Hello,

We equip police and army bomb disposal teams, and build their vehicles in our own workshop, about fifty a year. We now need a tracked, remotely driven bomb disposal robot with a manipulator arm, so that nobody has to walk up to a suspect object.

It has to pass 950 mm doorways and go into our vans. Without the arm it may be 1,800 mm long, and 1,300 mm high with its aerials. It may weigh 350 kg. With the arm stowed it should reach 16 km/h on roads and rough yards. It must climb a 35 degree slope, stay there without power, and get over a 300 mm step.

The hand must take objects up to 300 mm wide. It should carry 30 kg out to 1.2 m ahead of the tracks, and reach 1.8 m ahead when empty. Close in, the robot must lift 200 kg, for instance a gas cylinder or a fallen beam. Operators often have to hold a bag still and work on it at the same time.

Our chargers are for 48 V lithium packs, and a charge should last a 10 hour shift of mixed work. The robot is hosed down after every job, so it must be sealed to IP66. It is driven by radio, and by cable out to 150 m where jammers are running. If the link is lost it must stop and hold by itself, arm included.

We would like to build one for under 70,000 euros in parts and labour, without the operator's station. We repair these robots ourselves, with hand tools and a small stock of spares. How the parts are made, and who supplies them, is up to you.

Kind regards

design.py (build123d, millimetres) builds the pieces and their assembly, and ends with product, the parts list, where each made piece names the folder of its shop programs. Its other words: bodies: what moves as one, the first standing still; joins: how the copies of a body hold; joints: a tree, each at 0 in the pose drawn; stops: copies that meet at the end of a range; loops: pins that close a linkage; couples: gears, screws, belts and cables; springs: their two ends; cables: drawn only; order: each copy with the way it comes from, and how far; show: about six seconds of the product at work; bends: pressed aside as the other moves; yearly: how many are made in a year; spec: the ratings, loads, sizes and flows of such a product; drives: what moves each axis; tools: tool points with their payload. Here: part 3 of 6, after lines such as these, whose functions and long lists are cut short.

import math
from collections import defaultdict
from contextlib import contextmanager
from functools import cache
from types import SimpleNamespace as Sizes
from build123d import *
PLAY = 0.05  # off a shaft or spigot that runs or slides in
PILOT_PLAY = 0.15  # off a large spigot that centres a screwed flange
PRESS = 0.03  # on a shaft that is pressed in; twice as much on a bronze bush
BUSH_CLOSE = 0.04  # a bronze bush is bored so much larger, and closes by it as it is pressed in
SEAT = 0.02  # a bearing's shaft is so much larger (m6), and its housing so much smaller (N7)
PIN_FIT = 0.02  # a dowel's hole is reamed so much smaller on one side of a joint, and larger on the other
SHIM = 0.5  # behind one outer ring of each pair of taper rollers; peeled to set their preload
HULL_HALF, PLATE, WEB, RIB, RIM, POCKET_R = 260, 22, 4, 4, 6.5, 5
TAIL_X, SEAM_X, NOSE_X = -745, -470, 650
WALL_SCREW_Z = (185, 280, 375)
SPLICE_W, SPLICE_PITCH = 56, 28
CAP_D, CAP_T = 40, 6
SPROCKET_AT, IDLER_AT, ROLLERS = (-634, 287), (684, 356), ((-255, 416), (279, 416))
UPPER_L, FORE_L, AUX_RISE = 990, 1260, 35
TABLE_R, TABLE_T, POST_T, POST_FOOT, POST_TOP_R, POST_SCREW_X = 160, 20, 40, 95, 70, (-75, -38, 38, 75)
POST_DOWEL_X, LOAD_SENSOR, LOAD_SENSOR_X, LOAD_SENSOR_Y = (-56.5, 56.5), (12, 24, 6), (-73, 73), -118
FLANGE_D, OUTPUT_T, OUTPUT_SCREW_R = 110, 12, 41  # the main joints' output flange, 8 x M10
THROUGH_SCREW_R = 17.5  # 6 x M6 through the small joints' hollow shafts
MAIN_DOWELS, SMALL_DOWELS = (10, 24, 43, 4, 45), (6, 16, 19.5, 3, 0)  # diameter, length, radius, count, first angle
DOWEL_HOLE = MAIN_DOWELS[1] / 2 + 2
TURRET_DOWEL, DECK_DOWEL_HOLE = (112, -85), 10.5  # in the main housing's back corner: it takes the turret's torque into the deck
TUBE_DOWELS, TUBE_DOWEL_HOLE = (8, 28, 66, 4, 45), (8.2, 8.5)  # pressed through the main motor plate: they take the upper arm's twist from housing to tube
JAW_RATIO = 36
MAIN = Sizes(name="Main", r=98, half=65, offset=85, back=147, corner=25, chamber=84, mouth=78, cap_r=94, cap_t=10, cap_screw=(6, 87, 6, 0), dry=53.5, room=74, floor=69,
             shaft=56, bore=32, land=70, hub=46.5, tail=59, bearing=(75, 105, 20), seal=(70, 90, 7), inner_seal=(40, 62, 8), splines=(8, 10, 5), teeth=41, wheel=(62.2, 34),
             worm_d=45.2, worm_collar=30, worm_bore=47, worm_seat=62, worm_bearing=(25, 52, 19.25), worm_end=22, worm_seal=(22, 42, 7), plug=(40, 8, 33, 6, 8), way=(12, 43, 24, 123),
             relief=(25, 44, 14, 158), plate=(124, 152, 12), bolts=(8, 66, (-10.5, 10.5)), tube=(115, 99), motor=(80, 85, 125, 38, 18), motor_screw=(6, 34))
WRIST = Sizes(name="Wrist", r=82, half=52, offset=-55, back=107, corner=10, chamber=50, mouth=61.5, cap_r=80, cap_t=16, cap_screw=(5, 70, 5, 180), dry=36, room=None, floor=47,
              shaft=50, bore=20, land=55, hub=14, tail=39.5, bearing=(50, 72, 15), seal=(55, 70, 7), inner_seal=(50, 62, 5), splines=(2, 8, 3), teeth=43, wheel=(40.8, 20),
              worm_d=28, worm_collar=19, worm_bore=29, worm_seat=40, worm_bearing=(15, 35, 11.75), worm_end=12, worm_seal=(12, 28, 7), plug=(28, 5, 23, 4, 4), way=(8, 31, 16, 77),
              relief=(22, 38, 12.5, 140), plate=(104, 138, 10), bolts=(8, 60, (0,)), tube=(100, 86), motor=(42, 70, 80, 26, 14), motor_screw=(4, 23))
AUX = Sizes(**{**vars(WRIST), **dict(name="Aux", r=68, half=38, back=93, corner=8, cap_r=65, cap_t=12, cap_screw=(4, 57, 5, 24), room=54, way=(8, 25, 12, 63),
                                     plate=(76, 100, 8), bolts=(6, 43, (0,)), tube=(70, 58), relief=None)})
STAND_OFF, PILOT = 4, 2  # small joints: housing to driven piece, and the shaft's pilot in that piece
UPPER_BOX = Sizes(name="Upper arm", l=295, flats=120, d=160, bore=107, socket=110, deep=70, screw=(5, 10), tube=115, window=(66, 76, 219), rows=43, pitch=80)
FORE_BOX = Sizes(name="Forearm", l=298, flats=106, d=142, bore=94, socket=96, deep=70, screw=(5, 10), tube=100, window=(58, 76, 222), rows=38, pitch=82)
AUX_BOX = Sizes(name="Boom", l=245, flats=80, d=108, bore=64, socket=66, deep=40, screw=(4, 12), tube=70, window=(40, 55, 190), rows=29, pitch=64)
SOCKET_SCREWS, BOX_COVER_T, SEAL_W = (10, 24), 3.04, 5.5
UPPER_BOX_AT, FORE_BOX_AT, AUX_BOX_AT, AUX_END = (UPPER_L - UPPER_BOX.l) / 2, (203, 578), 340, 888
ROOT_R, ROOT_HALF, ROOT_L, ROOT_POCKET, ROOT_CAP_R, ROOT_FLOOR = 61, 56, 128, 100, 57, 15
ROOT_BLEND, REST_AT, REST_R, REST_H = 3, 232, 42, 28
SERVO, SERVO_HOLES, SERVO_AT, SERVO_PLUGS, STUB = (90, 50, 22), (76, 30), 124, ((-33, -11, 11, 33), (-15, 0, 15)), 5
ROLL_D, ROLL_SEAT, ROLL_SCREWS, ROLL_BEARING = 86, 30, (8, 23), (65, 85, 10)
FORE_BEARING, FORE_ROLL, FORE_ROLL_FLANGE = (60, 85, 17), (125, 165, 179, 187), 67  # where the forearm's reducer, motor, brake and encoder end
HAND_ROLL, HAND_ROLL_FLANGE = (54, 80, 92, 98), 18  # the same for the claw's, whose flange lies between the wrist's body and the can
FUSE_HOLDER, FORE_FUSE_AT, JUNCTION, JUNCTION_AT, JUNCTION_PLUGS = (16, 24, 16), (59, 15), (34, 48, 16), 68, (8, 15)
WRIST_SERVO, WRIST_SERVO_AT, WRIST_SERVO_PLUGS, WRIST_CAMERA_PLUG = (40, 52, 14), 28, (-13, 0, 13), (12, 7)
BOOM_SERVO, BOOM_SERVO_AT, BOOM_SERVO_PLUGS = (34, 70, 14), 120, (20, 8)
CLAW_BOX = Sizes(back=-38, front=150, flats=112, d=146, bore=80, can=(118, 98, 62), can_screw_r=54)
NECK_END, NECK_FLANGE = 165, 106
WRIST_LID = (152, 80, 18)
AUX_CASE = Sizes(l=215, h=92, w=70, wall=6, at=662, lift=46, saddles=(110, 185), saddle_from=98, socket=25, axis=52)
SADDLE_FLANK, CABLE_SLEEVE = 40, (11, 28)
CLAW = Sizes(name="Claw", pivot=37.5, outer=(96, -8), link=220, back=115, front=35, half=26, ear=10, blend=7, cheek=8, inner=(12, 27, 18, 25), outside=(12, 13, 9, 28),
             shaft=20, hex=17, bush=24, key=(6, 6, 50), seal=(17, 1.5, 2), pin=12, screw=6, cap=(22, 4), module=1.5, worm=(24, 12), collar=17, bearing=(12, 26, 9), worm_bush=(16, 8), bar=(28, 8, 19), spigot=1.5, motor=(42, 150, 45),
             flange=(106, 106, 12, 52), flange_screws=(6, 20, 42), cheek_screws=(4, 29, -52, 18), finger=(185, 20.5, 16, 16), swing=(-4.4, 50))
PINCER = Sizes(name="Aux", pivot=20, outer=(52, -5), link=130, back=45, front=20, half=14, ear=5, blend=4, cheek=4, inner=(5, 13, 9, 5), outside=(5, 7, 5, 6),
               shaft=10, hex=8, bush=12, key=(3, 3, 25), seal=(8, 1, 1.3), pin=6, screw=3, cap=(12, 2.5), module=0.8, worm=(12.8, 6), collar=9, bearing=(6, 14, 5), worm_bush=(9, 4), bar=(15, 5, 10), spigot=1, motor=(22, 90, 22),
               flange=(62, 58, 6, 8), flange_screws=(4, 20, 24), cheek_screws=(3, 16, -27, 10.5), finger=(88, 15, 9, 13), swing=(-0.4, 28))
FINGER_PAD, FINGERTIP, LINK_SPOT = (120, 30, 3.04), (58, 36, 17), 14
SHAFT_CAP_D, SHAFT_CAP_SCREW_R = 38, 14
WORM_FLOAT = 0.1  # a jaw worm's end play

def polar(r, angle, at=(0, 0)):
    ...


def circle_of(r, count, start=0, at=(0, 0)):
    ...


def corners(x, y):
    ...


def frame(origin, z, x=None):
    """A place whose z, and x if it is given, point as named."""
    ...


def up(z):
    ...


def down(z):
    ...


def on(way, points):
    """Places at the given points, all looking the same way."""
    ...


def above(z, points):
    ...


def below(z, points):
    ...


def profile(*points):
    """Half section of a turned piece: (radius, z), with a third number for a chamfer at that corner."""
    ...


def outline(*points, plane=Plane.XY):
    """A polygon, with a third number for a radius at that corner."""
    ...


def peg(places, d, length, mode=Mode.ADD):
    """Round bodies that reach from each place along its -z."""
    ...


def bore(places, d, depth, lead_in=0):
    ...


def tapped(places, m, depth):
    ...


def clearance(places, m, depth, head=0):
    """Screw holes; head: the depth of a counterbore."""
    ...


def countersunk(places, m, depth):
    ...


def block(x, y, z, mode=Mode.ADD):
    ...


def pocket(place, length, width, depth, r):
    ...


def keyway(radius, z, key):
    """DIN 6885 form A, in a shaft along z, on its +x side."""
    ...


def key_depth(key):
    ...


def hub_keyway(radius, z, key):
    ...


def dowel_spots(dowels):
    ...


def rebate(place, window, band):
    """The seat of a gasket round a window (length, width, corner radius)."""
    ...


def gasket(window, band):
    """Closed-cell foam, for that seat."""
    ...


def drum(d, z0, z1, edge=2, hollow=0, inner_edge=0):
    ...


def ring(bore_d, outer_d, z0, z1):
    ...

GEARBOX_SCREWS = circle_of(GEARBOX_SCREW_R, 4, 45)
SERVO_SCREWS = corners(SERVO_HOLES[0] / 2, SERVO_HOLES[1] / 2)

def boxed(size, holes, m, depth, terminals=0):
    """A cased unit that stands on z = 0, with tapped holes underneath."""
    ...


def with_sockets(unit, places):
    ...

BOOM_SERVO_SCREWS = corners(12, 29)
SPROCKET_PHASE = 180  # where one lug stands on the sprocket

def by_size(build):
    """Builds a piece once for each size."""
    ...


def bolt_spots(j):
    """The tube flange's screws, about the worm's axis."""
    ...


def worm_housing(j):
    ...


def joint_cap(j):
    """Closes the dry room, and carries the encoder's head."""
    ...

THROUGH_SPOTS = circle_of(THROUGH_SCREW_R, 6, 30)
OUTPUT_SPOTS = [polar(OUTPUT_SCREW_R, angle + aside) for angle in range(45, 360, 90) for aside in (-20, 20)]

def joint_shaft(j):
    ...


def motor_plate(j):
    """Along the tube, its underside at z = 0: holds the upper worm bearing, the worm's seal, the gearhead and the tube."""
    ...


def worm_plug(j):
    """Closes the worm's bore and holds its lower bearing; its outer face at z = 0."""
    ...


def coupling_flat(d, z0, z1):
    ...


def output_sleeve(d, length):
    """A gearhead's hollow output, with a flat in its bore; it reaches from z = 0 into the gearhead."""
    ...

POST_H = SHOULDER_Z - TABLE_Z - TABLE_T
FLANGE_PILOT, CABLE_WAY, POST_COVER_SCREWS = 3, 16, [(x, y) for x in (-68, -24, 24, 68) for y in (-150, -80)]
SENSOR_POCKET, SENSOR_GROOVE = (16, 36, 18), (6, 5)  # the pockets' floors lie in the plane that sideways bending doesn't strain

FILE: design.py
@cache
def make_shoulder_post():
    """In the shoulder joint's frame before it leans: y up, the face toward the housing at z = 0."""
    with BuildPart() as post:
        with BuildSketch():
            flank = polar(POST_TOP_R, 10)
            add(outline((-POST_FOOT, -POST_H), (POST_FOOT, -POST_H), (POST_FOOT, 30 - POST_H, 30), flank, (-flank[0], flank[1]), (-POST_FOOT, 30 - POST_H, 30)))
            Circle(POST_TOP_R)
        extrude(amount=POST_T)
        peg([up(0)], FLANGE_D + 14, FLANGE_PILOT)
        bore([down(-FLANGE_PILOT)], FLANGE_D, FLANGE_PILOT, lead_in=0.5)
        bore([up(POST_T)], MAIN.bore, POST_T)
        clearance(above(POST_T, OUTPUT_SPOTS), 10, POST_T, head=22)
        bore(above(POST_T, dowel_spots(MAIN_DOWELS)), MAIN_DOWELS[0] + PIN_FIT, POST_T)
        pocket(frame((0, -POST_H / 2 - 5, POST_T), (0, 0, 1), (0, 1, 0)), POST_H + 30, CABLE_WAY, 24, CABLE_WAY / 2)
        for x in (-38, 38):
            pocket(frame((x, -108, 0), (0, 0, -1)), 48, 58, POST_T - 16, 10)
        tapped(above(POST_T, POST_COVER_SCREWS), 4, 9)
        tapped(on((0, -1, 0), [(x, -POST_H, POST_T / 2) for x in POST_SCREW_X]), 10, 24)
        bore(on((0, -1, 0), [(x, -POST_H, POST_T / 2) for x in POST_DOWEL_X]), MAIN_DOWELS[0] + PIN_FIT, DOWEL_HOLE)
        for x in LOAD_SENSOR_X:
            pocket(frame((x, LOAD_SENSOR_Y, POST_T), (0, 0, 1)), *SENSOR_POCKET, POCKET_R)
        pocket(frame((0, LOAD_SENSOR_Y, POST_T), (0, 0, 1)), 2 * LOAD_SENSOR_X[1], *SENSOR_GROOVE, SENSOR_GROOVE[0] / 2)
    return post.part


@cache
def make_load_sensor():
    """One is bonded upright in each edge of the post. Their difference is the moment that would tip the hull (145 microstrain for 1,000 N m), their sum the weight."""
    with BuildPart() as sensor:
        Box(*LOAD_SENSOR, align=(Align.CENTER, Align.CENTER, Align.MIN))
    return sensor.part


@cache
def make_post_cover():
    with BuildPart() as cover:
        with BuildSketch():
            flank = polar(55, -10)
            half, knee = LOAD_SENSOR_X[1] + 12, LOAD_SENSOR_Y + 22
            add(outline((-half, -POST_H, 3), (half, -POST_H, 3), (half, knee, 10), flank, (-flank[0], flank[1]), (-half, knee, 10)))
            Circle(55)
        extrude(amount=BOX_COVER_T)
        countersunk(above(BOX_COVER_T, POST_COVER_SCREWS), 4, BOX_COVER_T)
    return cover.part


# ================================================================ links
# Tubes and boxes lie along z, with x down; their covers face -y and +y.

def radial(r, zs, turn=0, sides=(-1, 1)):
    """Places on both sides of a tube, looking out."""
    return [Rot(0, 0, turn) * frame((0, s * r, z), (0, s, 0)) for s in sides for z in zs]


def box_sides(b):
    return (-1,) if b is AUX_BOX else (-1, 1)


def socket_screws(b):
    return [*SOCKET_SCREWS, *(b.l - z for z in SOCKET_SCREWS)]


def cover_spots(b):
    return [(x, b.l / 2 + (k - 1.5) * b.pitch) for x in (-b.rows, b.rows) for k in range(4)]


def cover_screws(b, s, lift=0):
    return on((0, s, 0), [(x, s * (b.flats / 2 + lift), z) for x, z in cover_spots(b)])


def window_of(b):
    return b.window[0], b.window[2] - b.window[1], 8


def window_place(b, s):
    return frame((0, s * b.flats / 2, sum(b.window[1:]) / 2), (0, s, 0))


@by_size
def box_gasket(b):
    return gasket(window_of(b), SEAL_W)


@by_size
def link_box(b):
    cone, sides = (b.d - b.tube) / 2 - 1, box_sides(b)
    half = [(b.bore / 2, b.deep + 0.5), (b.socket / 2, b.deep + 0.5), (b.socket / 2, 0, 0.5), (b.tube / 2 + 1, 0), (b.d / 2, cone)]
    with BuildPart() as box:
        revolve(profile(*half, *[(p[0], b.l - p[1], *p[2:]) for p in reversed(half)]), Axis.Z)
        block((-b.flats / 2, b.flats / 2), (-b.flats / 2, b.flats / 2), (0, b.l), Mode.INTERSECT)
        for s in sides:
            width, length, r = window_of(b)
            pocket(window_place(b, s), width, length, b.flats / 2, r)
            rebate(window_place(b, s), window_of(b), SEAL_W)
            tapped(cover_screws(b, s), 4, 9)
        countersunk(radial(b.flats / 2, socket_screws(b), 0, sides), b.screw[0], b.flats / 2)
        if b is FORE_BOX:
            countersunk(radial(b.flats / 2, [b.l - b.deep + ROLL_SEAT - z for z in ROLL_SCREWS]), 6, b.flats / 2)
        if b is AUX_BOX:
            tapped(on((-1, 0, 0), [(-b.flats / 2, 0, b.l - 52)]), 12, b.flats / 2)
    return box.part


def servo_spots(b):
    return [(y, (b.l / 2 if b is not FORE_BOX else SERVO_AT) + x) for x, y in SERVO_SCREWS]


REST_SCREWS = [(14, REST_AT + dz) for dz in (-20, 20)]


@by_size
def box_cover(b, carries=None):
    """x across, y along the link, its outer face at z = 0; the ends follow the box's cones."""
    half = math.sqrt(b.d ** 2 - b.flats ** 2) / 2 - 1.5
    cone = (b.d - b.flats) / 2 + 3
    with BuildPart() as cover:
        with BuildSketch():
            with BuildLine():
                ThreePointArc((-half, cone), (0, 3), (half, cone))
                Line((half, cone), (half, b.l - cone))
                ThreePointArc((half, b.l - cone), (0, b.l - 3), (-half, b.l - cone))
                Line((-half, b.l - cone), (-half, cone))
            make_face()
        extrude(amount=-BOX_COVER_T)
        countersunk(above(0, cover_spots(b)), 4, BOX_COVER_T)
        if carries == "drive":
            countersunk(above(0, servo_spots(b)), 3, BOX_COVER_T)
        if b is AUX_BOX:
            countersunk(above(0, [(x, BOOM_SERVO_AT + y) for x, y in BOOM_SERVO_SCREWS]), 3, BOX_COVER_T)
        if carries == "rest":
            countersunk(below(-BOX_COVER_T, REST_SCREWS), 4, BOX_COVER_T)
    return cover.part


@cache
def make_boom_rest():
    """The auxiliary arm lies on its flat when it is stowed; the cover at z = 0."""
    with BuildPart() as rest:
        with BuildSketch():
            with Locations((3, REST_AT)):
                Circle(REST_R)
                Rectangle(REST_R, 2 * REST_R, align=(Align.MIN, Align.CENTER), mode=Mode.INTERSECT)
        extrude(amount=REST_H)
        tapped(below(0, REST_SCREWS), 4, 11)
    return rest.part


def spigot(b, z, way):
    """The corners of a tube's end in a box, from its shoulder at z; way: +1 if it points along +z."""
    return [(b.tube / 2, z), ((b.socket - 2 * PLAY) / 2, z), ((b.socket - 2 * PLAY) / 2, z + way * b.deep, 1)]


def spigot_taps(b, z, way, turn=0):
    tapped(radial(b.socket / 2, [z + way * at for at in SOCKET_SCREWS], turn, box_sides(b)), b.screw[0], b.socket / 4)


TUBE_FLANGE_T = 12

def flanged_tube(j, b, length):
    """From a joint's motor plate (z = 0) to a box (z = length)."""
    flats, d, _ = j.plate
    with BuildPart() as tube:
        revolve(profile((j.tube[1] / 2, 0, 0.5), (d / 2, 0), (d / 2, TUBE_FLANGE_T, 1), (b.tube / 2, TUBE_FLANGE_T), *spigot(b, length, 1), (j.tube[1] / 2, length + b.deep)), Axis.Z)
        block((-flats / 2, flats / 2), (-flats / 2, flats / 2), (0, length + b.deep), Mode.INTERSECT)
        clearance(above(TUBE_FLANGE_T, bolt_spots(j)), j.bolts[0], TUBE_FLANGE_T)
        if j is MAIN:
            bore(below(0, dowel_spots(TUBE_DOWELS)), *TUBE_DOWEL_HOLE)
        spigot_taps(b, length, 1)
    return tube.part


def tube_foot(j):
    return j.r + j.plate[2]


@cache
def make_upper_arm_tube():
    return flanged_tube(MAIN, UPPER_BOX, UPPER_BOX_AT - tube_foot(MAIN))


@cache
def make_wrist_tube():
    return flanged_tube(WRIST, FORE_BOX, FORE_L - tube_foot(WRIST) - FORE_BOX_AT[1] - FORE_BOX.l)


@cache
def make_boom_tube():
    return flanged_tube(AUX, AUX_BOX, AUX_BOX_AT - tube_foot(AUX))


SADDLE_Z = [AUX_CASE.at + z for z in AUX_CASE.saddles]


def saddle_screws(r):
    return [place for turn in (45, 135) for place in radial(r, SADDLE_Z, turn, (1,))]


@cache
def make_boom_barrel():
    """The auxiliary arm's open outer tube; z is the distance from that arm's axis."""
    z0 = AUX_BOX_AT + AUX_BOX.l
    with BuildPart() as tube:
        revolve(profile((AUX.tube[1] / 2, z0 - AUX_BOX.deep), *reversed(spigot(AUX_BOX, z0, -1)), (AUX_BOX.tube / 2, AUX_END, 1), (AUX.tube[1] / 2, AUX_END, 1)), Axis.Z)
        spigot_taps(AUX_BOX, z0, -1)
        tapped(on((-1, 0, 0), [(-AUX_BOX.tube / 2, 0, z) for z in SADDLE_Z]), 6, 12)
        tapped(saddle_screws(AUX_BOX.tube / 2), 4, 12)
    return tube.part


@cache
def make_barrel_plug():
    """Keeps water that enters the open barrel out of the arm."""
    return drum(AUX.tube[1] - 0.4, 0, 10, 0.5)


@cache
def make_forearm_tube():
    """Between the forearm's root and its first box; z is the distance from the elbow."""
    b, r = FORE_BOX, WRIST.tube[1] / 2
    with BuildPart() as tube:
        revolve(profile((r, ROOT_L - b.deep), *reversed(spigot(b, ROOT_L, -1)), *spigot(b, FORE_BOX_AT[0], 1), (r, FORE_BOX_AT[0] + b.deep)), Axis.Z)
        spigot_taps(b, ROOT_L, -1, 90)
        spigot_taps(b, FORE_BOX_AT[0], 1)
    return tube.part


ROOT_CAP_SCREWS = circle_of(53.5, 8, 22.5)
ROOT_SEAT = ROOT_HALF - OUTPUT_T


@cache
def make_forearm_root():
    """The elbow's axis along y through the origin, the elbow's flange on its +y side."""
    b, h = FORE_BOX, FORE_BOX.flats / 2
    near, far = frame((0, -ROOT_HALF, 0), (0, -1, 0)), frame((0, ROOT_HALF, 0), (0, 1, 0))
    with BuildPart() as root:
        with BuildSketch(Plane.XZ):
            flank = polar(ROOT_R, 7)
            add(outline(flank, (h, ROOT_L - 48, 60), (h, ROOT_L), (-h, ROOT_L), (-h, ROOT_L - 48, 60), (-flank[0], flank[1])))
            Circle(ROOT_R)
        extrude(amount=ROOT_HALF, both=True)
        fillet(root.edges().group_by(Axis.Y)[0].sort_by(Axis.Z)[:-1], ROOT_BLEND)
        revolve(profile((b.tube / 2 + 1, ROOT_L), (90, ROOT_L), (90, ROOT_L - 89 + b.tube / 2)), Axis.Z, mode=Mode.SUBTRACT)
        bore([up(ROOT_L)], b.socket, b.deep + 0.5, lead_in=0.5)
        bore([up(ROOT_L)], 50, ROOT_L - 30)
        bore([far], FLANGE_D, OUTPUT_T, lead_in=0.5)
        bore([far], MAIN.bore, 2 * ROOT_HALF)
        bore([near], ROOT_POCKET, ROOT_HALF + ROOT_SEAT - ROOT_FLOOR)
        bore([near], 2 * ROOT_CAP_R + 0.4, BOX_COVER_T)
        tapped([near * Pos(x, y, -BOX_COVER_T) for x, y in ROOT_CAP_SCREWS], 3, 9)
        clearance([far * Pos(x, y, -OUTPUT_T) for x, y in OUTPUT_SPOTS], 10, ROOT_FLOOR)
        bore([far * Pos(x, y, -OUTPUT_T) for x, y in dowel_spots(MAIN_DOWELS)], MAIN_DOWELS[0] + PIN_FIT, ROOT_FLOOR)
        countersunk(radial(h, [ROOT_L - z for z in SOCKET_SCREWS], 90), 5, 12)
    return root.part


@cache
def make_root_cap():
    with BuildPart() as cap:
        peg([up(0)], 2 * ROOT_CAP_R, BOX_COVER_T)
        countersunk(above(0, circle_of(ROOT_CAP_R - 3.5, 8, 22.5)), 3, BOX_COVER_T)
    return cap.part


# ================================================================ roll joints
# z is the distance from the elbow on the forearm, from the wrist's axis on the claw. Inside sizes

ROLL_AT = FORE_BOX_AT[0] + FORE_BOX.l - FORE_BOX.deep + ROLL_SEAT
SLEEVE_END, ROLL_SEAL = FORE_BOX_AT[1] - 6, (70, 85, 8)
ROLL_WAY = (49.5, 18, 9)  # where the claw roll's cable meets its actuator's flange: radius, angle, diameter
FRONT_BEARING = SLEEVE_END - ROLL_SEAL[2] - 1 - FORE_BEARING[2]


@cache
def make_roll_sleeve():
    """Holds the actuator and two taper rollers back to back, and comes out of the box with them."""
    b, seat, shoulder = FORE_BOX, (FORE_BEARING[1] - SEAT) / 2, FORE_BOX_AT[0] + FORE_BOX.l
    with BuildPart() as sleeve:
        revolve(profile((seat, ROLL_AT), (ROLL_D / 2, ROLL_AT - 1), (ROLL_D / 2, ROLL_AT - ROLL_SEAT, 0.5), *reversed(spigot(b, shoulder, -1)), (b.tube / 2, SLEEVE_END, 0.5), (seat, SLEEVE_END, 0.5),
                        (seat, FRONT_BEARING - SHIM), (seat - 3, FRONT_BEARING - SHIM), (seat - 3, ROLL_AT + FORE_BEARING[2]), (seat, ROLL_AT + FORE_BEARING[2])), Axis.Z)
        spigot_taps(b, shoulder, -1)
        clearance(radial(b.socket / 2, [ROLL_AT - z for z in ROLL_SCREWS]), 6, b.socket / 4)
    return sleeve.part


@cache
def make_roll_spindle():
    b, r, z1, shoulder = FORE_BOX, (FORE_BEARING[0] + SEAT) / 2, FORE_BOX_AT[1], FRONT_BEARING + FORE_BEARING[2]
    with BuildPart() as spindle:
        revolve(profile((10, ROLL_AT), (r, ROLL_AT, 1), (r, shoulder), (ROLL_SEAL[0] / 2, shoulder, 1), (ROLL_SEAL[0] / 2, SLEEVE_END + 1), (b.tube / 2, SLEEVE_END + 1, 0.5), *spigot(b, z1, 1),
                        (WRIST.tube[1] / 2, z1 + b.deep), (WRIST.tube[1] / 2, z1 + 3), (25, z1 + 3), (25, ROLL_AT + 8), (10, ROLL_AT + 8)), Axis.Z)
        clearance(above(ROLL_AT + 8, THROUGH_SPOTS), 6, 8)
        bore(below(ROLL_AT, dowel_spots(SMALL_DOWELS)), SMALL_DOWELS[0] - PIN_FIT, 8)
        spigot_taps(b, z1, 1)
    return spindle.part


# The hollow roll actuators: the output face at z = 0, the motor toward -z

@cache
def make_forearm_reducer():
    rim = FORE_ROLL_FLANGE / 2 + 0.1
    with BuildPart() as case:
        revolve(profile((rim, -1), ((ROLL_D - PLAY) / 2, -1, 1), ((ROLL_D - PLAY) / 2, -FORE_ROLL[0]), (9, -FORE_ROLL[0]), (9, -20.1), (27.1, -20.1), (27.1, -3.1), (rim, -3.1)), Axis.Z)
        tapped(radial(ROLL_D / 2, [-z for z in ROLL_SCREWS]), 6, 12)
    return case.part


@cache
def make_forearm_output():
    """Its rim holds the rear bearing's inner ring."""
    with BuildPart() as flange:
        add(make_roll_output())
        add(ring(50, FORE_ROLL_FLANGE, -3, 0))
    return flange.part


@cache
def forearm_stage(stage):
    """1: the brushless motor, 2: its spring brake, 3: the encoders."""
    return drum((ROLL_D - 4, ROLL_D - 14, 60)[stage - 1], -FORE_ROLL[stage], -FORE_ROLL[stage - 1], 1, 18)


CLAW_SEAL, CLAW_ROLL_AT = (65, 85, 5), -14
CAN_SCREWS, CAN_FLANGE = [polar(CLAW_BOX.can_screw_r, angle + aside) for angle in range(45, 360, 90) for aside in (-12, 12)], 6


@cache
def make_roll_reducer():
    """A housed size 25 strain wave gear: the output bearing lies in its nose, and the circular spline in its flange."""
    nose, flange, pilot = (ROLL_D - PLAY) / 2, CLAW_BOX.can[0] / 2, (ROLL_D - PILOT_PLAY) / 2 + 2
    front = CLAW_BOX.back - CLAW_ROLL_AT
    rear = front - HAND_ROLL_FLANGE
    with BuildPart() as case:
        revolve(profile((27.1, -1), (nose, -1, 1), (nose, front), (flange, front, 1), (flange, rear), (pilot, rear), (pilot, -HAND_ROLL[0], 1), (9, -HAND_ROLL[0]), (9, -20.1), (27.1, -20.1)), Axis.Z)
        clearance(above(front, CAN_SCREWS), 5, HAND_ROLL_FLANGE)
        peg(above(front + STUB, [polar(ROLL_WAY[0], ROLL_WAY[1] - 90)]), ROLL_WAY[2] - 1, STUB)  # its cable's outlet
    return case.part


@cache
def make_roll_output():
    with BuildPart() as flange:
        add(ring(18, 54, -20, 0))
        tapped(above(0, THROUGH_SPOTS), 6, 13)
        bore(above(0, dowel_spots(SMALL_DOWELS)), SMALL_DOWELS[0] + PIN_FIT, 9)
    return flange.part


@cache
def hand_stage(stage):
    return drum((ROLL_D - 4, ROLL_D - 14, 52)[stage - 1], -HAND_ROLL[stage], -HAND_ROLL[stage - 1], 1, 18)


WRIST_LID_AT, WRIST_LID_SCREWS, WRIST_WINDOW = 64, corners(32, 68), (52, 120, 8)
WRIST_SERVO_SCREWS = corners(15, 20)
CLAW_CAMERA, AUX_CAMERA, CLAW_CAMERA_AT, CAMERA_DRUM = (90, 50, 10), (150, 44, 30), 100, (125, 105, 60)
CLAW_BEARING_AT = CLAW_BOX.front - CLAW_SEAL[2] - 1 - ROLL_BEARING[2]


def camera_holes(size):
    return [(s * (size[0] / 2 - 7), 0) for s in (-1, 1)]


@cache
def make_wrist_body():
    """x points down, and the pitch joint holds it on its -y face."""
    c, h, seat = CLAW_BOX, CLAW_BOX.flats / 2, (ROLL_BEARING[1] - SEAT) / 2
    near, bottom, top = frame((0, -h, 0), (0, -1, 0)), frame((h, 0, WRIST_LID_AT), (1, 0, 0)), frame((-h, 0, CLAW_CAMERA_AT), (-1, 0, 0), (0, 0, 1))
    with BuildPart() as body:
        revolve(profile((ROLL_D / 2, c.back, 0.5), (c.d / 2, c.back, 8), (c.d / 2, c.front, 8), (seat, c.front, 0.5), (seat, CLAW_BEARING_AT), (c.bore / 2, CLAW_BEARING_AT),
                        (c.bore / 2, CLAW_ROLL_AT - 1), (ROLL_D / 2, CLAW_ROLL_AT - 1)), Axis.Z)
        block((-h, h), (-h, h), (c.back, c.front), Mode.INTERSECT)
        bore([near], WRIST.land, PILOT, lead_in=0.5)
        bore([near], WRIST.bore, h)
        tapped([near * Pos(x, y, -PILOT) for x, y in THROUGH_SPOTS], 6, 22)
        bore([near * Pos(x, y, -PILOT) for x, y in dowel_spots(SMALL_DOWELS)], SMALL_DOWELS[0] + PIN_FIT, 9)
        tapped(below(c.back, CAN_SCREWS), 5, 13)
        pocket(bottom, *WRIST_WINDOW[:2], h, WRIST_WINDOW[2])
        rebate(bottom, WRIST_WINDOW, SEAL_W)
        tapped([bottom * Pos(x, y) for x, y in WRIST_LID_SCREWS], 4, 9)
        tapped([top * Pos(x, y) for x, y in camera_holes(CLAW_CAMERA)], 4, 9)
        bore([top * Pos(-15, 0)], 8, h)
        bore(below(c.back, [polar(*ROLL_WAY[:2])]), ROLL_WAY[2], 12 - c.back)
    return body.part


@cache
def make_roll_can():
    """Covers the claw's roll motor; its flange at z = 0."""
    big, small, length = CLAW_BOX.can
    with BuildPart() as can:
        revolve(profile((ROLL_D / 2 + 2, 0, 0.5), (big / 2, 0), (big / 2, -CAN_FLANGE, 0.5), (small / 2, -CAN_FLANGE), (small / 2, -length, 3), (0, -length), (0, 3 - length), (ROLL_D / 2 + 2, 3 - length)), Axis.Z)
        clearance(below(-CAN_FLANGE, CAN_SCREWS), 5, CAN_FLANGE)
    return can.part


@cache
def make_wrist_lid():
    length, width, height = WRIST_LID
    with BuildPart() as lid:
        with BuildSketch():
            RectangleRounded(width, length, 6)
        extrude(amount=height)
        pocket(down(0), *WRIST_WINDOW[:2], height - 3, WRIST_WINDOW[2])
        countersunk(above(height, WRIST_LID_SCREWS), 4, height)
        countersunk(above(height, [(x, WRIST_SERVO_AT + y) for x, y in WRIST_SERVO_SCREWS]), 3, 3)
    return lid.part


@cache
def make_wrist_servo_drive():
    ends = on((0, 1, 0), [(x, WRIST_SERVO[1] / 2 + STUB, WRIST_SERVO[2] / 2) for x in WRIST_SERVO_PLUGS])
    return with_sockets(boxed(WRIST_SERVO, WRIST_SERVO_SCREWS, 3, 8), [*ends, *above(WRIST_SERVO[2] + STUB, [WRIST_CAMERA_PLUG])])


@cache
def make_wrist_gasket():
    return gasket(WRIST_WINDOW, SEAL_W)


@cache
def make_claw_camera():
    """A drum in a yoke; it stands on z = 0 and looks along +x."""
    (length, width, t), (x, z, d) = CLAW_CAMERA, CAMERA_DRUM
    with BuildPart() as camera:
        block((-length / 2, length / 2), (-width / 2, width / 2), (0, t))
        for y in (width / 2, 6 - width / 2):  # the yoke
            extrude(outline((-10, t), (length / 2, t), (x + 14, z - 14), (x - 14, z + 14), plane=flat(y)), amount=6, dir=(0, -1, 0))
        peg(faces_y(width / 2 + 3, [(x, z)]), d, width + 6)
        for s in (-1, 1):
            bore(faces_y(s * (width / 2 + 3), [(x, z)]), d - 20, 2)
        peg([frame((x + d / 2 + 1, 0, z), (1, 0, 0))], 26, 8)
        clearance(above(t, camera_holes(CLAW_CAMERA)), 4, t)
    return camera.part


@cache
def make_aux_camera():
    """It stands on z = 0 and looks along +x; two screws pass through it."""
    length, width, height = AUX_CAMERA
    with BuildPart() as camera:
        block((-length / 2, length / 2), (-width / 2, width / 2), (0, height))
        chamfer(camera.edges().filter_by(Axis.X).group_by(Axis.Z)[-1], 3)
        with Locations(*[(0, s * width / 2, z) for s in (-1, 1) for z in range(6, height - 5, 6)]):  # cooling ribs
            Box(length, 3, 2.5, mode=Mode.SUBTRACT)
        bore([frame((length / 2, 0, height / 2), (1, 0, 0))], 20, 2)
        clearance(above(height, camera_holes(AUX_CAMERA)), 4, height, head=height - 10)
    return camera.part


SLIP_RING, NECK_WAY = (12, 40), 53
NECK_FLOOR, NECK_SPOTS, NECK_DOWELS = CLAW_ROLL_AT + 80, circle_of(THROUGH_SCREW_R, 6), circle_of(*SMALL_DOWELS[2:4], 90)


@cache
def make_claw_neck():
    r = (ROLL_BEARING[0] + SEAT) / 2
    with BuildPart() as neck:
        revolve(profile((10, CLAW_ROLL_AT), (25, CLAW_ROLL_AT, 1), (25, NECK_FLOOR - 8), (r, NECK_FLOOR - 8, 1), (r, CLAW_BOX.front + 1), (NECK_FLANGE / 2, CLAW_BOX.front + 1, 0.5), (NECK_FLANGE / 2, NECK_END, 0.5),
                        (25, NECK_END, 0.5), (25, NECK_FLOOR), (10, NECK_FLOOR)), Axis.Z)
        clearance(above(NECK_FLOOR, NECK_SPOTS), 6, NECK_FLOOR - CLAW_ROLL_AT)
        bore(below(CLAW_ROLL_AT, NECK_DOWELS), SMALL_DOWELS[0] - PIN_FIT, SMALL_DOWELS[1] / 2)
        tapped(above(NECK_END, corners(*CLAW.flange_screws[1:])), 6, NECK_END - CLAW_BOX.front - 1)
        bore([frame((0, 25, NECK_WAY), (0, 1, 0))], 9, 25)
    return neck.part


@cache
def make_slip_ring_stator():
    return ring(62.2, CLAW_BOX.bore - 0.1, *SLIP_RING)


@cache
def make_slip_ring_rotor():
    return ring(50.05, 62, *SLIP_RING)


# ================================================================ grippers
# One worm between two wheels swings the inner links; the outer links keep the fingers parallel.

def flat(y):
    """The plane of a link: its x and y are the gripper's x and z."""
    return Plane((0, y, 0), x_dir=(1, 0, 0), z_dir=(0, -1, 0))


def faces_y(y, points):
    """Places on the face at y, looking out of the gripper."""
    return on((0, math.copysign(1, y), 0), [(x, y, z) for x, z in points])


def wheel_r(g):
    """A jaw wheel's root circle, at which it is drawn."""
    return g.module * (JAW_RATIO / 2 - 1.2)


def wheel_room(g):
    """Its pocket, which clears the tips of its teeth."""
    return g.module * (JAW_RATIO + 3.25)


def lobes(g, z0):
    """The outline of body and cheeks, from z0 forward."""
    wide, neck = g.pivot + g.front - 2, g.cheek_screws[1] + 2.5 * g.cheek_screws[0] - (2 if g is CLAW else 3)
    r = g.front - 4
    return [(neck, z0), (neck, -g.front + 2, 8 if g is CLAW else 4), (wide, -g.front + 2, 0.7 * r), (wide, g.front, r), (-wide, g.front, r), (-wide, -g.front + 2, 0.7 * r), (-neck, -g.front + 2, 8 if g is CLAW else 4), (-neck, z0)]


def cheek_spots(g):
    m, x, z, front_x = g.cheek_screws
    return [(-x, z), (x, z), (-front_x, g.front - m - 1.5), (front_x, g.front - m - 1.5)]


def thrust_face(g):
    """How far the worm's collars lie from its middle. Beyond each come a thrust bearing and a bush, so that the gearhead gives only torque."""
    return thrust_seat(g) - g.bearing[2]


def thrust_seat(g):
    return g.front - g.bar[1] - g.spigot


def bar_spots(g):
    return [(0, -g.bar[2]), (0, g.bar[2])]


def seal_z(g):
    """The middle of a jaw shaft's bush."""
    return g.half + g.cheek / 2


def motor_screw(g):
    """Size, and place along z, of the two screws that hold the gearhead."""
    return g.cheek_screws[0], -g.motor[2] - (12 if g is CLAW else 7)


@by_size
def gripper_body(g):
    (ox, oz), eye = g.outer, g.outside[1]
    width, height, t, r = g.flange
    (neck, root), *shoulders, _ = lobes(g, t - g.back)
    foot = [(neck + g.blend + 1, -g.back), (neck + g.blend + 1, root), (neck, root, g.blend)]
    side = outline(*foot, *shoulders, *[(-p[0], *p[1:]) for p in reversed(foot)])
    with BuildPart() as body:
        with BuildSketch(flat(g.half)):
            add(side)
        extrude(amount=2 * g.half)
        with BuildSketch(flat(g.ear)):
            add(side)
            with Locations((0, oz)):
                SlotCenterToCenter(2 * ox, 2 * eye)
            offset(amount=g.blend - 0.5)  # out and in again: blends the ears into the body
            offset(amount=0.5 - g.blend)
        extrude(amount=2 * g.ear)
        with BuildSketch(Plane.XY.offset(-g.back)):
            Circle(width / 2) if g is CLAW else RectangleRounded(width, height, r)
        extrude(amount=t)
        bore(faces_y(g.half, [(-g.pivot, 0), (g.pivot, 0)]), wheel_room(g), 2 * g.half)
        bore([down(-g.back)], g.motor[0] + 0.1, g.back - g.motor[2], lead_in=0.5)
        bore([down(-g.back)], g.worm[1] + 1 if g is CLAW else g.worm_bush[0], g.back)
        block((-g.bar[0] / 2, g.bar[0] / 2), (-g.half, g.half), (g.front - g.bar[1], g.front), Mode.SUBTRACT)
        bore([up(g.front - g.bar[1])], g.bearing[1] + PLAY, g.front - g.bar[1] + thrust_seat(g))
        bore([up(-thrust_seat(g))], *g.worm_bush)
        tapped(above(g.front - g.bar[1], bar_spots(g)), g.screw, 2.5 * g.screw)
        bore(faces_y(g.ear, [(-ox, oz), (ox, oz)]), g.pin, 2 * g.ear)
        clearance(above(t - g.back, corners(*g.flange_screws[1:])), g.flange_screws[0], t)
        m, z = motor_screw(g)
        for y in (-g.half, g.half):
            tapped(faces_y(y, cheek_spots(g)), m, 2.5 * m)
            countersunk(faces_y(y, [(0, z)]), m, g.half)
    return body.part


@by_size
def thrust_bar(g):
    """Centred in the worm's bore, it holds the front bush and takes the thrust of gripping."""
    face = WORM_FLOAT - g.bar[1] - g.spigot
    with BuildPart() as bar:
        block((0.2 - g.bar[0] / 2, g.bar[0] / 2 - 0.2), (0.2 - g.half, g.half - 0.2), (-g.bar[1], 0))
        peg([down(face)], g.bearing[1], g.spigot)
        bore([down(face)], *g.worm_bush)
        countersunk(above(0, bar_spots(g)), g.screw, g.bar[1])
    return bar.part


@by_size
def worm_bush(g):
    """ISO 2795."""
    return drum(g.worm_bush[0] + PRESS, 0, g.worm_bush[1], 0.3, g.worm[1], 0.3)


@by_size
def gripper_cheek(g):
    """Its inner face at y = 0."""
    m, _, z, _ = g.cheek_screws
    points = lobes(g, z - (12 if g is CLAW else 6))
    with BuildPart() as cheek:
        extrude(outline(*[(*p, 3) if len(p) == 2 else p for p in points], plane=flat(0)), amount=g.cheek, dir=(0, 1, 0))
        bore(faces_y(g.cheek, [(-g.pivot, 0), (g.pivot, 0)]), g.bush, g.cheek)
        countersunk(faces_y(g.cheek, cheek_spots(g)), m, g.cheek)
    return cheek.part


@by_size
def jaw_bush(g):
    r = (g.shaft + BUSH_CLOSE) / 2
    with BuildPart() as bush:
        revolve(profile((r, 0), (g.bush / 2 + PRESS, 0, 0.3), (g.bush / 2 + PRESS, g.cheek + 0.4), (r, g.cheek + 0.4)), Axis.Z)
    return bush.part


def link_y(g):
    """The inner links' inner and outer face."""
    return g.half + g.cheek + 0.5, g.half + g.cheek + 0.5 + g.inner[0]


def jaw_shaft_line(g, end):
    """Its turned outline, with a groove for an O-ring in each bush."""
    r, floor, half = (g.shaft - PLAY) / 2, g.shaft / 2 - 0.8 * g.seal[1], g.seal[2] / 2
    grooves = [corner for z in (-seal_z(g), seal_z(g)) for corner in ((r, z - half), (floor, z - half), (floor, z + half), (r, z + half))]
    return [(0, -end), (r, -end), *grooves, (r, end), (0, end)]


@by_size
def jaw_shaft(g):
    y0, y1 = link_y(g)
    with BuildPart() as shaft:
        revolve(profile(*jaw_shaft_line(g, y0)), Axis.Z)
        with BuildSketch(Plane.XY.offset(y0), Plane.XY.offset(0.2 - y1)):
            RegularPolygon((g.hex - PLAY) / 2, 6, major_radius=False)
        extrude(amount=y1 - 0.2 - y0)
        keyway(g.shaft / 2, 0, g.key)
        tapped([up(y1 - 0.2), down(0.2 - y1)], g.screw, 2.5 * g.screw)
    return shaft.part


@by_size
def jaw_wheel(g):
    r, b, w, hub = wheel_r(g), g.shaft / 2, g.half - 0.2, g.shaft * 0.8
    with BuildPart() as gear:
        revolve(profile((b, -w), (hub, -w), (hub, -w / 2), (r, -w / 2, 1), (r, w / 2, 1), (hub, w / 2), (hub, w), (b, w)), Axis.Z)
        hub_keyway(b, (-w, w), g.key)
    return gear.part


@by_size
def jaw_worm(g):
    (d, shank), face, collar = g.worm, -g.motor[2], thrust_face(g)
    heel, thread, nose, journal = face - 1.5 * shank - 0.5, collar - 1, thrust_seat(g) + g.worm_bush[1] - 0.5, (shank - PLAY) / 2
    half = [(d / 2, thread, 1), (g.collar / 2, thread), (g.collar / 2, collar), (journal, collar)]
    with BuildPart() as shaft:
        revolve(profile((0, heel), (journal, heel, 0.5), *[(p[0], -p[1], *p[2:]) for p in reversed(half)], *half, (journal, nose, 0.5), (0, nose)), Axis.Z)
        coupling_flat(shank, heel, face + 2)
    return shaft.part


@by_size
def jaw_gearhead(g):
    """Its face at z = 0, the motor toward +z."""
    (d, length, _), shank = g.motor, g.worm[1]
    m, z = motor_screw(g)
    with BuildPart() as case:
        add(drum(d, 0, 0.45 * length, 0.5))
        bore([down(0)], 1.5 * shank + 0.2, 1.5 * shank + 4.1)
        tapped(radial(d / 2, [-z - g.motor[2]]), m, (d - 1.5 * shank) / 2 - 1)
    return case.part


@by_size
def jaw_motor(g):
    return drum(g.motor[0] - 2, 0.45 * g.motor[1], 0.85 * g.motor[1], 1)


@by_size
def jaw_brake(g):
    return drum(g.motor[0] - 2, 0.85 * g.motor[1], g.motor[1], 1)


@by_size
def jaw_output(g):
    return output_sleeve(g.worm[1], 1.5 * g.worm[1] + 1)


def bowed(length, r0, r1, bow):
    """A link's outline from the origin to (length, 0), bowed toward +y."""
    with BuildSketch() as shape:
        with BuildLine():
            lean = math.degrees(2 * math.atan(2 * bow / length))
            a = [polar(r0, 90 + lean + turn) for turn in (0, 90, 180)]
            b = [polar(r1, 90 - lean - turn, (length, 0)) for turn in (0, 90, 180)]
            mid = (r0 + r1) / 2 - abs(r0 - r1) / 5
            ThreePointArc(*a)
            ThreePointArc(a[2], (length / 2, bow - mid), b[2])
            ThreePointArc(*reversed(b))
            ThreePointArc(b[0], (length / 2, bow + mid), a[0])
        make_face()
    return shape.sketch


def flutes(g, bow, width, z, depth, land=0):
    """Two curved pockets in both faces of a link; land: what more is left between them."""
    radius = (g.link ** 2 / 4 + bow ** 2) / (2 * bow)
    centre, span = (g.link / 2, bow - radius), math.degrees(math.asin(g.link / 2 / radius))
    for level, way in ((z, -1), (-z, 1)):
        with BuildSketch(Plane.XY.offset(level)) as shape:
            for start, end in ((0.62, 0.08 + (width + land) / g.link), (-0.02 - (width + land) / g.link, -0.72)):
                SlotArc(Edge.make_three_point_arc(*[polar(radius, 90 + span * f, centre) for f in (start, (start + end) / 2, end)]), width)
        extrude(shape.sketch, amount=depth, dir=(0, 0, way), mode=Mode.SUBTRACT)


SHAFT_CAP_SCREWS = circle_of(SHAFT_CAP_SCREW_R, 4, 45)


@by_size
def inner_link(g):
    """From its shaft at the origin to its pin on +x."""
    t, hub, _, bow = g.inner
    with BuildPart() as link:
        extrude(bowed(g.link, hub, g.outside[1] + 3, bow), amount=t / 2, both=True)
        flutes(g, bow, g.inner[2], t / 2, t / 4, LINK_SPOT * (g is CLAW))
        if g is CLAW:
            middle = [(g.link / 2 - 3, bow)]
            bore([*above(t / 2, middle), *below(-t / 2, middle)], LINK_SPOT, 1.5)
            tapped(above(t / 2, SHAFT_CAP_SCREWS), 3, t)
        with BuildSketch():
            RegularPolygon(g.hex / 2, 6, major_radius=False)
        extrude(amount=t, both=True, mode=Mode.SUBTRACT)
        bore(above(t / 2, [(g.link, 0)]), g.pin, t)
    return link.part


@by_size
def outer_link(g):
    t, eye, half, bow = g.outside
    with BuildPart() as link:
        extrude(bowed(g.link, eye - 1, eye - 1, bow), amount=t / 2, both=True)
        flutes(g, bow, eye, t / 2, t / 4)
        bore(above(t / 2, [(0, 0), (g.link, 0)]), g.pin, t)
    return link.part


@by_size
def finger(g):
    """Its inner pin at the origin; it grips with its -x face."""
    (length, face, tip, half), eye, boss = g.finger, g.outside[1], link_y(g)[0] - 0.3
    ox, oz = g.outer[0] - g.pivot, g.outer[1]
    step, face = eye + 9, face - (FINGER_PAD[2] if g is CLAW else 0)
    with BuildPart() as jaw:
        shape = outline((-face, -eye - 3, eye), (ox + eye, oz - eye - 1, eye), (ox + eye, oz + eye * 0.6, eye), (tip - face, step + eye * 1.5, eye), (tip - face, length, tip / 3), (-face, length), plane=flat(0))
        extrude(shape, amount=half, both=True)
        for s in (-1, 1):
            block((-60, 120), (s * g.ear, s * 60), (-60, step), Mode.SUBTRACT)
        peg(faces_y(boss, [(0, 0)]), 2 * eye, 2 * boss)
        bore(faces_y(boss, [(0, 0), (ox, oz)]), g.pin, 2 * boss)
    return jaw.part


@cache
def make_finger_pad():
    with BuildPart() as pad:
        with BuildSketch():
            RectangleRounded(*FINGER_PAD[:2], 3)
        extrude(amount=FINGER_PAD[2])
    return pad.part


@cache
def make_aux_fingertip():
    """A sleeve over the auxiliary finger, in that finger's frame."""
    length, face, tip, half = PINCER.finger
    long, wide, thick = FINGERTIP
    with BuildPart() as sleeve:
        block((-face - 4, thick - face - 4), (-wide / 2, wide / 2), (length + 20 - long, length + 20))
        fillet(sleeve.edges().filter_by(Axis.X).group_by(Axis.Z)[-1], 6)
        block((-face - 0.1, tip - face + 0.1), (-half - 0.1, half + 0.1), (0, length), Mode.SUBTRACT)
    return sleeve.part


@by_size
def link_pin(g, inner):
    """Headed, from -z; a cap and a screw hold its other end."""
    end = (link_y(g)[1] if inner else g.ear + 0.3 + g.outside[0]) + 0.1
    r = (g.pin - PLAY) / 2
    with BuildPart() as pin:
        revolve(profile((0, -end - g.cap[1]), (g.cap[0] / 2, -end - g.cap[1], 0.5), (g.cap[0] / 2, -end), (r, -end), (r, end, 0.5), (0, end)), Axis.Z)
        tapped([up(end)], g.screw, 2.5 * g.screw)
    return pin.part


@by_size
def pin_cap(g):
    d, t = g.cap
    with BuildPart() as cap:
        revolve(profile((0, 0), (d / 2, 0), (d / 2, t, 0.5), (0, t)), Axis.Z)
        countersunk([up(t)], g.screw, t)
    return cap.part


@cache
def make_claw_shaft_cap():
    t = CLAW.cap[1]
    with BuildPart() as cap:
        revolve(profile((0, 0), (SHAFT_CAP_D / 2, 0), (SHAFT_CAP_D / 2, t, 0.5), (0, t)), Axis.Z)
        countersunk([up(t)], CLAW.screw, t)
        countersunk(above(t, SHAFT_CAP_SCREWS), 3, t)
    return cap.part


# The auxiliary gripper's case rides on the barrel: x = 0 is its underside and -x is up, z runs from its rear face.

CASE_LID_SCREWS = [(y, z) for y in (-AUX_CASE.w / 2 + 7, AUX_CASE.w / 2 - 7) for z in (6, AUX_CASE.l - 6)]
CASE_SERVO_AT, CASE_CAMERA_AT, CAMERA_LEAD_AT = (-40, 76), 112, 150
CASE_MOUTH = frame((-AUX_CASE.h, 0, AUX_CASE.l / 2 + 2), (-1, 0, 0), (0, 0, 1))
CASE_WINDOW, CASE_SEAL_W = (AUX_CASE.l - 28, AUX_CASE.w - 2 * AUX_CASE.wall, 10), 3.5


@cache
def make_aux_case():
    c = AUX_CASE
    h = c.w / 2
    rhombus = [(-60, 184), (-82, 108), (-60, 32), (-38, 108)]
    creases = [*zip(rhombus, rhombus[1:] + rhombus[:1]), ((-60, 184), (-60, 212)), ((-60, 32), (-60, 4)), ((-30, 208), (-30, 16))]
    with BuildPart() as case:
        extrude(outline((0, 12), (0, c.l), (-c.h, c.l), (-c.h, 0), (-34, 0), (-20, 12, 10), plane=flat(h)), amount=c.w, dir=(0, -1, 0))
        pocket(CASE_MOUTH, *CASE_WINDOW[:2], c.h - c.wall, CASE_WINDOW[2])
        rebate(CASE_MOUTH, CASE_WINDOW, CASE_SEAL_W)
        for a, b in creases:
            middle, way = (Vector(a[0], h, a[1]) + Vector(b[0], h, b[1])) / 2, Vector(b[0] - a[0], 0, b[1] - a[1])
            pocket(frame(middle, (0, 1, 0), way.normalized()), way.length - 8, 2.5, 0.8, 1.25)
        clearance(on((1, 0, 0), [(0, 0, z) for z in c.saddles]), 6, c.wall)
        tapped(on((-1, 0, 0), [(-c.h, y, z) for y, z in CASE_LID_SCREWS]), 4, 9)
        bore(above(c.l, [(-c.axis, 0)]), PINCER.motor[0] + 2, 14)
        tapped(above(c.l, [(-c.axis + y, x) for x, y in corners(*PINCER.flange_screws[1:])]), 4, 9)
        countersunk(on((0, -1, 0), [(CASE_SERVO_AT[0] + y, -h, CASE_SERVO_AT[1] + x) for x, y in SERVO_SCREWS]), 3, c.wall)
    return case.part


@cache
def make_aux_gasket():
    return gasket(CASE_WINDOW, CASE_SEAL_W)


@cache
def make_aux_lid():
    """x along the boom from the case's rear face, its underside at z = 0."""
    with BuildPart() as lid:
        block((0, AUX_CASE.l), (-AUX_CASE.w / 2, AUX_CASE.w / 2), (0, 4.76))
        countersunk(above(4.76, [(z, y) for y, z in CASE_LID_SCREWS]), 4, 4.76)
        tapped(above(4.76, [(CASE_CAMERA_AT + x, y) for x, y in camera_holes(AUX_CAMERA)]), 4, 4.76)
        bore(above(4.76, [(CAMERA_LEAD_AT, 0)]), 8, 4.76)
        tapped(above(4.76, [(AUX_CASE.socket, 0)]), 12, 4.76)
    return lid.part


@cache
def make_saddle():
    """In the barrel's frame, flush with its end; screws in its two flanks hold it on."""
    z0, half, flank = AUX_CASE.at + AUX_CASE.saddle_from, 23, polar(SADDLE_FLANK, 135)
    edge = polar(6, 45, flank)
    side = [(-AUX_CASE.lift, half), (half - SADDLE_FLANK * math.sqrt(2), half, 7), edge, polar(8, -45, edge)]
    with BuildPart() as saddle:
        extrude(outline(*side, *[(p[0], -p[1], *p[2:]) for p in reversed(side)], plane=Plane.XY.offset(z0)), amount=AUX_END - z0, dir=(0, 0, 1))
        bore([up(AUX_END)], AUX_BOX.tube, AUX_END - z0)
        clearance(on((-1, 0, 0), [(-AUX_CASE.lift, 0, z) for z in SADDLE_Z]), 6, 20)
        clearance(saddle_screws(SADDLE_FLANK), 4, 10)
    return saddle.part


# ================================================================ the pieces that share a shape, each in its size

@cache
def make_main_joint_housing():
    with BuildPart() as housing:
        add(worm_housing(MAIN))
        bore(above(MAIN.half, [TURRET_DOWEL]), MAIN_DOWELS[0] - PIN_FIT, MAIN_DOWELS[1] / 2)
    return housing.part


def make_main_joint_cap():
    return joint_cap(MAIN)


def make_main_worm_plug():
    return worm_plug(MAIN)


def make_main_motor_plate():
    return motor_plate(MAIN)


def make_upper_arm_box():
    return link_box(UPPER_BOX)


def make_upper_arm_gasket():
    return box_gasket(UPPER_BOX)


def make_upper_arm_cover():
    return box_cover(UPPER_BOX)


def make_upper_arm_drive_cover():
    return box_cover(UPPER_BOX, "drive")


def make_forearm_box():
    return link_box(FORE_BOX)


def make_wrist_joint_housing():
    return worm_housing(WRIST)


def make_wrist_joint_shaft():
    return joint_shaft(WRIST)


def make_wrist_joint_cap():
    return joint_cap(WRIST)


def make_wrist_worm_plug():
    return worm_plug(WRIST)


def make_wrist_motor_plate():
    return motor_plate(WRIST)


def make_forearm_gasket():
    return box_gasket(FORE_BOX)


def make_forearm_cover():
    return box_cover(FORE_BOX)


def make_forearm_drive_cover():
    return box_cover(FORE_BOX, "drive")


def make_forearm_rest_cover():
    return box_cover(FORE_BOX, "rest")


def make_claw_gripper_body():
    return gripper_body(CLAW)


def make_claw_thrust_bar():
    return thrust_bar(CLAW)


def make_claw_jaw_shaft():
    return jaw_shaft(CLAW)


def make_claw_gripper_cheek():
    return gripper_cheek(CLAW)


def make_claw_jaw_bush():
    return jaw_bush(CLAW)


def make_claw_inner_link():
    return inner_link(CLAW)

def make_claw_finger():
    return finger(CLAW)


def make_claw_outer_link():
    return outer_link(CLAW)


def make_claw_inner_pin():
    return link_pin(CLAW, True)


def make_claw_pin_cap():
    return pin_cap(CLAW)


def make_claw_outer_pin():
    return link_pin(CLAW, False)


def make_aux_joint_housing():
    return worm_housing(AUX)


def make_aux_joint_shaft():
    return joint_shaft(AUX)


def make_aux_joint_cap():
    return joint_cap(AUX)


def make_aux_worm_plug():
    return worm_plug(AUX)


def make_aux_motor_plate():
    return motor_plate(AUX)


def make_boom_box():
    return link_box(AUX_BOX)


def make_boom_gasket():
    return box_gasket(AUX_BOX)


def make_boom_cover():
    return box_cover(AUX_BOX)


def make_aux_gripper_body():
    return gripper_body(PINCER)


def make_aux_thrust_bar():
    return thrust_bar(PINCER)


def make_aux_jaw_shaft():
    return jaw_shaft(PINCER)


def make_aux_gripper_cheek():
    return gripper_cheek(PINCER)


def make_aux_jaw_bush():
    return jaw_bush(PINCER)


def make_aux_inner_link():
    return inner_link(PINCER)


def make_aux_shaft_cap():
    return pin_cap(PINCER)


def make_aux_finger():
    return finger(PINCER)


def make_aux_outer_link():
    return outer_link(PINCER)


def make_aux_inner_pin():
    return link_pin(PINCER, True)


def make_aux_pin_cap():
    return pin_cap(PINCER)


def make_aux_outer_pin():
    return link_pin(PINCER, False)


# ================================================================ layout
# Each copy is put once: that gives its place, the body it moves with, and its step in the order of assembly.
# All screws are of class 10.9 or better, coated with black zinc flake, and go in with a medium threadlocker that also seals their threads.

PLACES, BODIES = defaultdict(list), defaultdict(list, hull=[])
JOINS, JOINTS, STOPS, LOOPS, COUPLES, DRIVES, SPRINGS, BENDS, ORDER = [], [], [], [], [], [], [], [], []
SERVOS = {}  # where each body has its servo drive
BRANCHES = {"upper arm": ("Forearm fuse", FORE_FUSE_AT), "forearm roll": ("Hand junction", (JUNCTION_AT, 0))}  # beside that drive
BENCH = [[]]  # the steps of the groups that are being built, the whole robot first
FLIP, X, Y, Z = Rot(180, 0, 0), (1, 0, 0), (0, 1, 0), (0, 0, 1)
MINUS_X, MINUS_Y, MINUS_Z = (-1, 0, 0), (0, -1, 0), (0, 0, -1)


def spot(place, point=(0, 0, 0)):
    return [round(v, 3) for v in (place * Pos(*point)).position]


def heading(place, way=Z):
    return [round(v, 5) + 0.0 for v in ((place * Pos(*way)).position - place.position).normalized()]


def copy_of(piece, body, place):
    PLACES[piece].append(place)
    BODIES[body].append(f"{piece}-{len(PLACES[piece])}")
    return BODIES[body][-1]


def next_copy(piece):
    return f"{piece}-{len(PLACES[piece]) + 1}"


def last(piece):
    return f"{piece}-{len(PLACES[piece])}"


def sealed(copy, *mates):
    JOINS.extend([copy, mate, "glue"] for mate in mates)


def step(names, place, way=Z, travel=200, **more):
    BENCH[-1].append({"put": list(names), **({"from": heading(place, way), "travel": travel} if BENCH[-1] and not more else more)})


def put(piece, body, place, way=Z, travel=200, to=None, by=None, **more):
    """way: the side it comes from, in its own frame. to, by: the copy it is joined to, and how."""
    name = copy_of(piece, body, place)
    step([name], place, way, travel, **more)
    if to:
        JOINS.append([name, to, by])
    return name


def screws(kind, m, length, body, places, within=Location()):
    sets = defaultdict(list)
    for place in places:
        sets[tuple(heading(within * place))].append(copy_of(f"{kind} screw M{m}x{length}", body, within * place))
    for way, names in sets.items():
        step(names, Location(), way, length + 3)
    return [name for names in sets.values() for name in names]


def several(piece, body, places, travel=30, to=None):
    """Like parts that go in side by side; to: the copy they are pressed into."""
    names = [copy_of(piece, body, place) for place in places]
    step(names, places[0], Z, travel)
    JOINS.extend([name, to, "press"] for name in names if to)


def dowels_in(mate, body, face, dowels):
    """Half of each dowel stands out of the face."""
    several(f"Dowel {dowels[0]}x{dowels[1]}", body, [face * Pos(x, y, -dowels[1] / 2) for x, y in dowel_spots(dowels)], to=mate)


def dowels_at(mate, body, face, spots):
    several("Dowel 10x24", body, [face * Pos(x, y, -MAIN_DOWELS[1] / 2) for x, y in spots], to=mate)


def seal_in(seat, body, size, place):
    put("Seal {}x{}x{}".format(*size), body, place, travel=30, to=seat, by="press")


def bearing(code, place, inner_body, outer_body, shaft=None, seat=None, way=Z, travel=200):
    rings = copy_of(f"{code} inner ring", inner_body, place), copy_of(f"{code} outer ring", outer_body, place)
    step(rings, place, way, travel)
    JOINS.extend([ring_copy, mate, "press"] for ring_copy, mate in zip(rings, (shaft, seat)) if mate)
    return rings


def unit(parts, place, way=Z, travel=200):
    """The parts (piece, body) of one bought unit."""
    names = [copy_of(piece, body, place) for piece, body in parts]
    step(names, place, way, travel)
    return names


@contextmanager
def group(name, place=Location(), way=Z, travel=400, **more):
    """What is built aside, and then put as one."""
    BENCH.append([])
    yield
    ORDER.append({"group": name, "steps": BENCH.pop()})
    step([f"@{name}"], place, way, travel, **more)


def hinge(name, parent, place, limits=None, body=None, **more):
    JOINTS.append({"name": name, "type": "hinge", "on": parent, "moves": body or name, "at": spot(place), "axis": heading(place), **({"range": list(limits)} if limits else {}), **more})


def key_in(shaft, body, shaft_place, radius, z, key):
    # The key is a P9 fit in its shaft, and both are drawn at the nominal width
    return put(f"Key {key[0]}x{key[1]}x{key[2]}", body, shaft_place * frame((radius - key_depth(key), 0, z), X, Z), travel=30, to=shaft, by="press")


def capped(body, place, cap="Hub cap", t=CAP_T):
    put(cap, body, place, travel=20)
    screws("Flat", 8, 20, body, [place * Pos(0, 0, t)])


# ---------------------------------------------------------------- hull

SIDES = {"right": -1, "left": 1}


def outward(s, x=0, z=0, out=0):
    """On a side plate, looking out; on the left, its y points down."""
    return frame((x, s * (HULL_HALF + out), z), (0, s, 0), X)


def upright(s, x, z, out=0):
    """The same, with y up on both sides."""
    return frame((x, s * (HULL_HALF + out), z), (0, s, 0), (-s, 0, 0))


def hull_side(side, s):
    with group(f"{side} side", outward(s), travel=300):
        put(f"Side plate {side}", "hull", outward(s))
        put(f"Drive plate {side}", "hull", outward(s), MINUS_X, 50)
        put("Splice bar", "hull", upright(s, SEAM_X, WALL_SCREW_Z[1], -PLATE), MINUS_Z, 50)
        screws("Cap", 6, 25, "hull", [outward(s, SEAM_X + k * SPLICE_PITCH / 2, z, -7) for k in (-1, 1) for z in WALL_SCREW_Z])
        face = outward(s, *SPROCKET_AT, -PLATE) * Rot(0, 0, SPROCKET_PHASE)
        drive = unit([("Traction gearbox", "hull"), ("Traction output", f"{side} sprocket"), ("Traction motor", "hull"), ("Traction brake", "hull"), ("Traction encoder", "hull")], face, MINUS_Z, 60)
        screws("Cap", 8, 30, "hull", above(PLATE - 9, GEARBOX_SCREWS), face)
    sealed(drive[0], f"Drive plate {side}-1")
    DRIVES.append({"joint": f"{side} sprocket", "by": drive[:2], "rated": 115, "peak": 285, "speed": 2280, "brake": True})
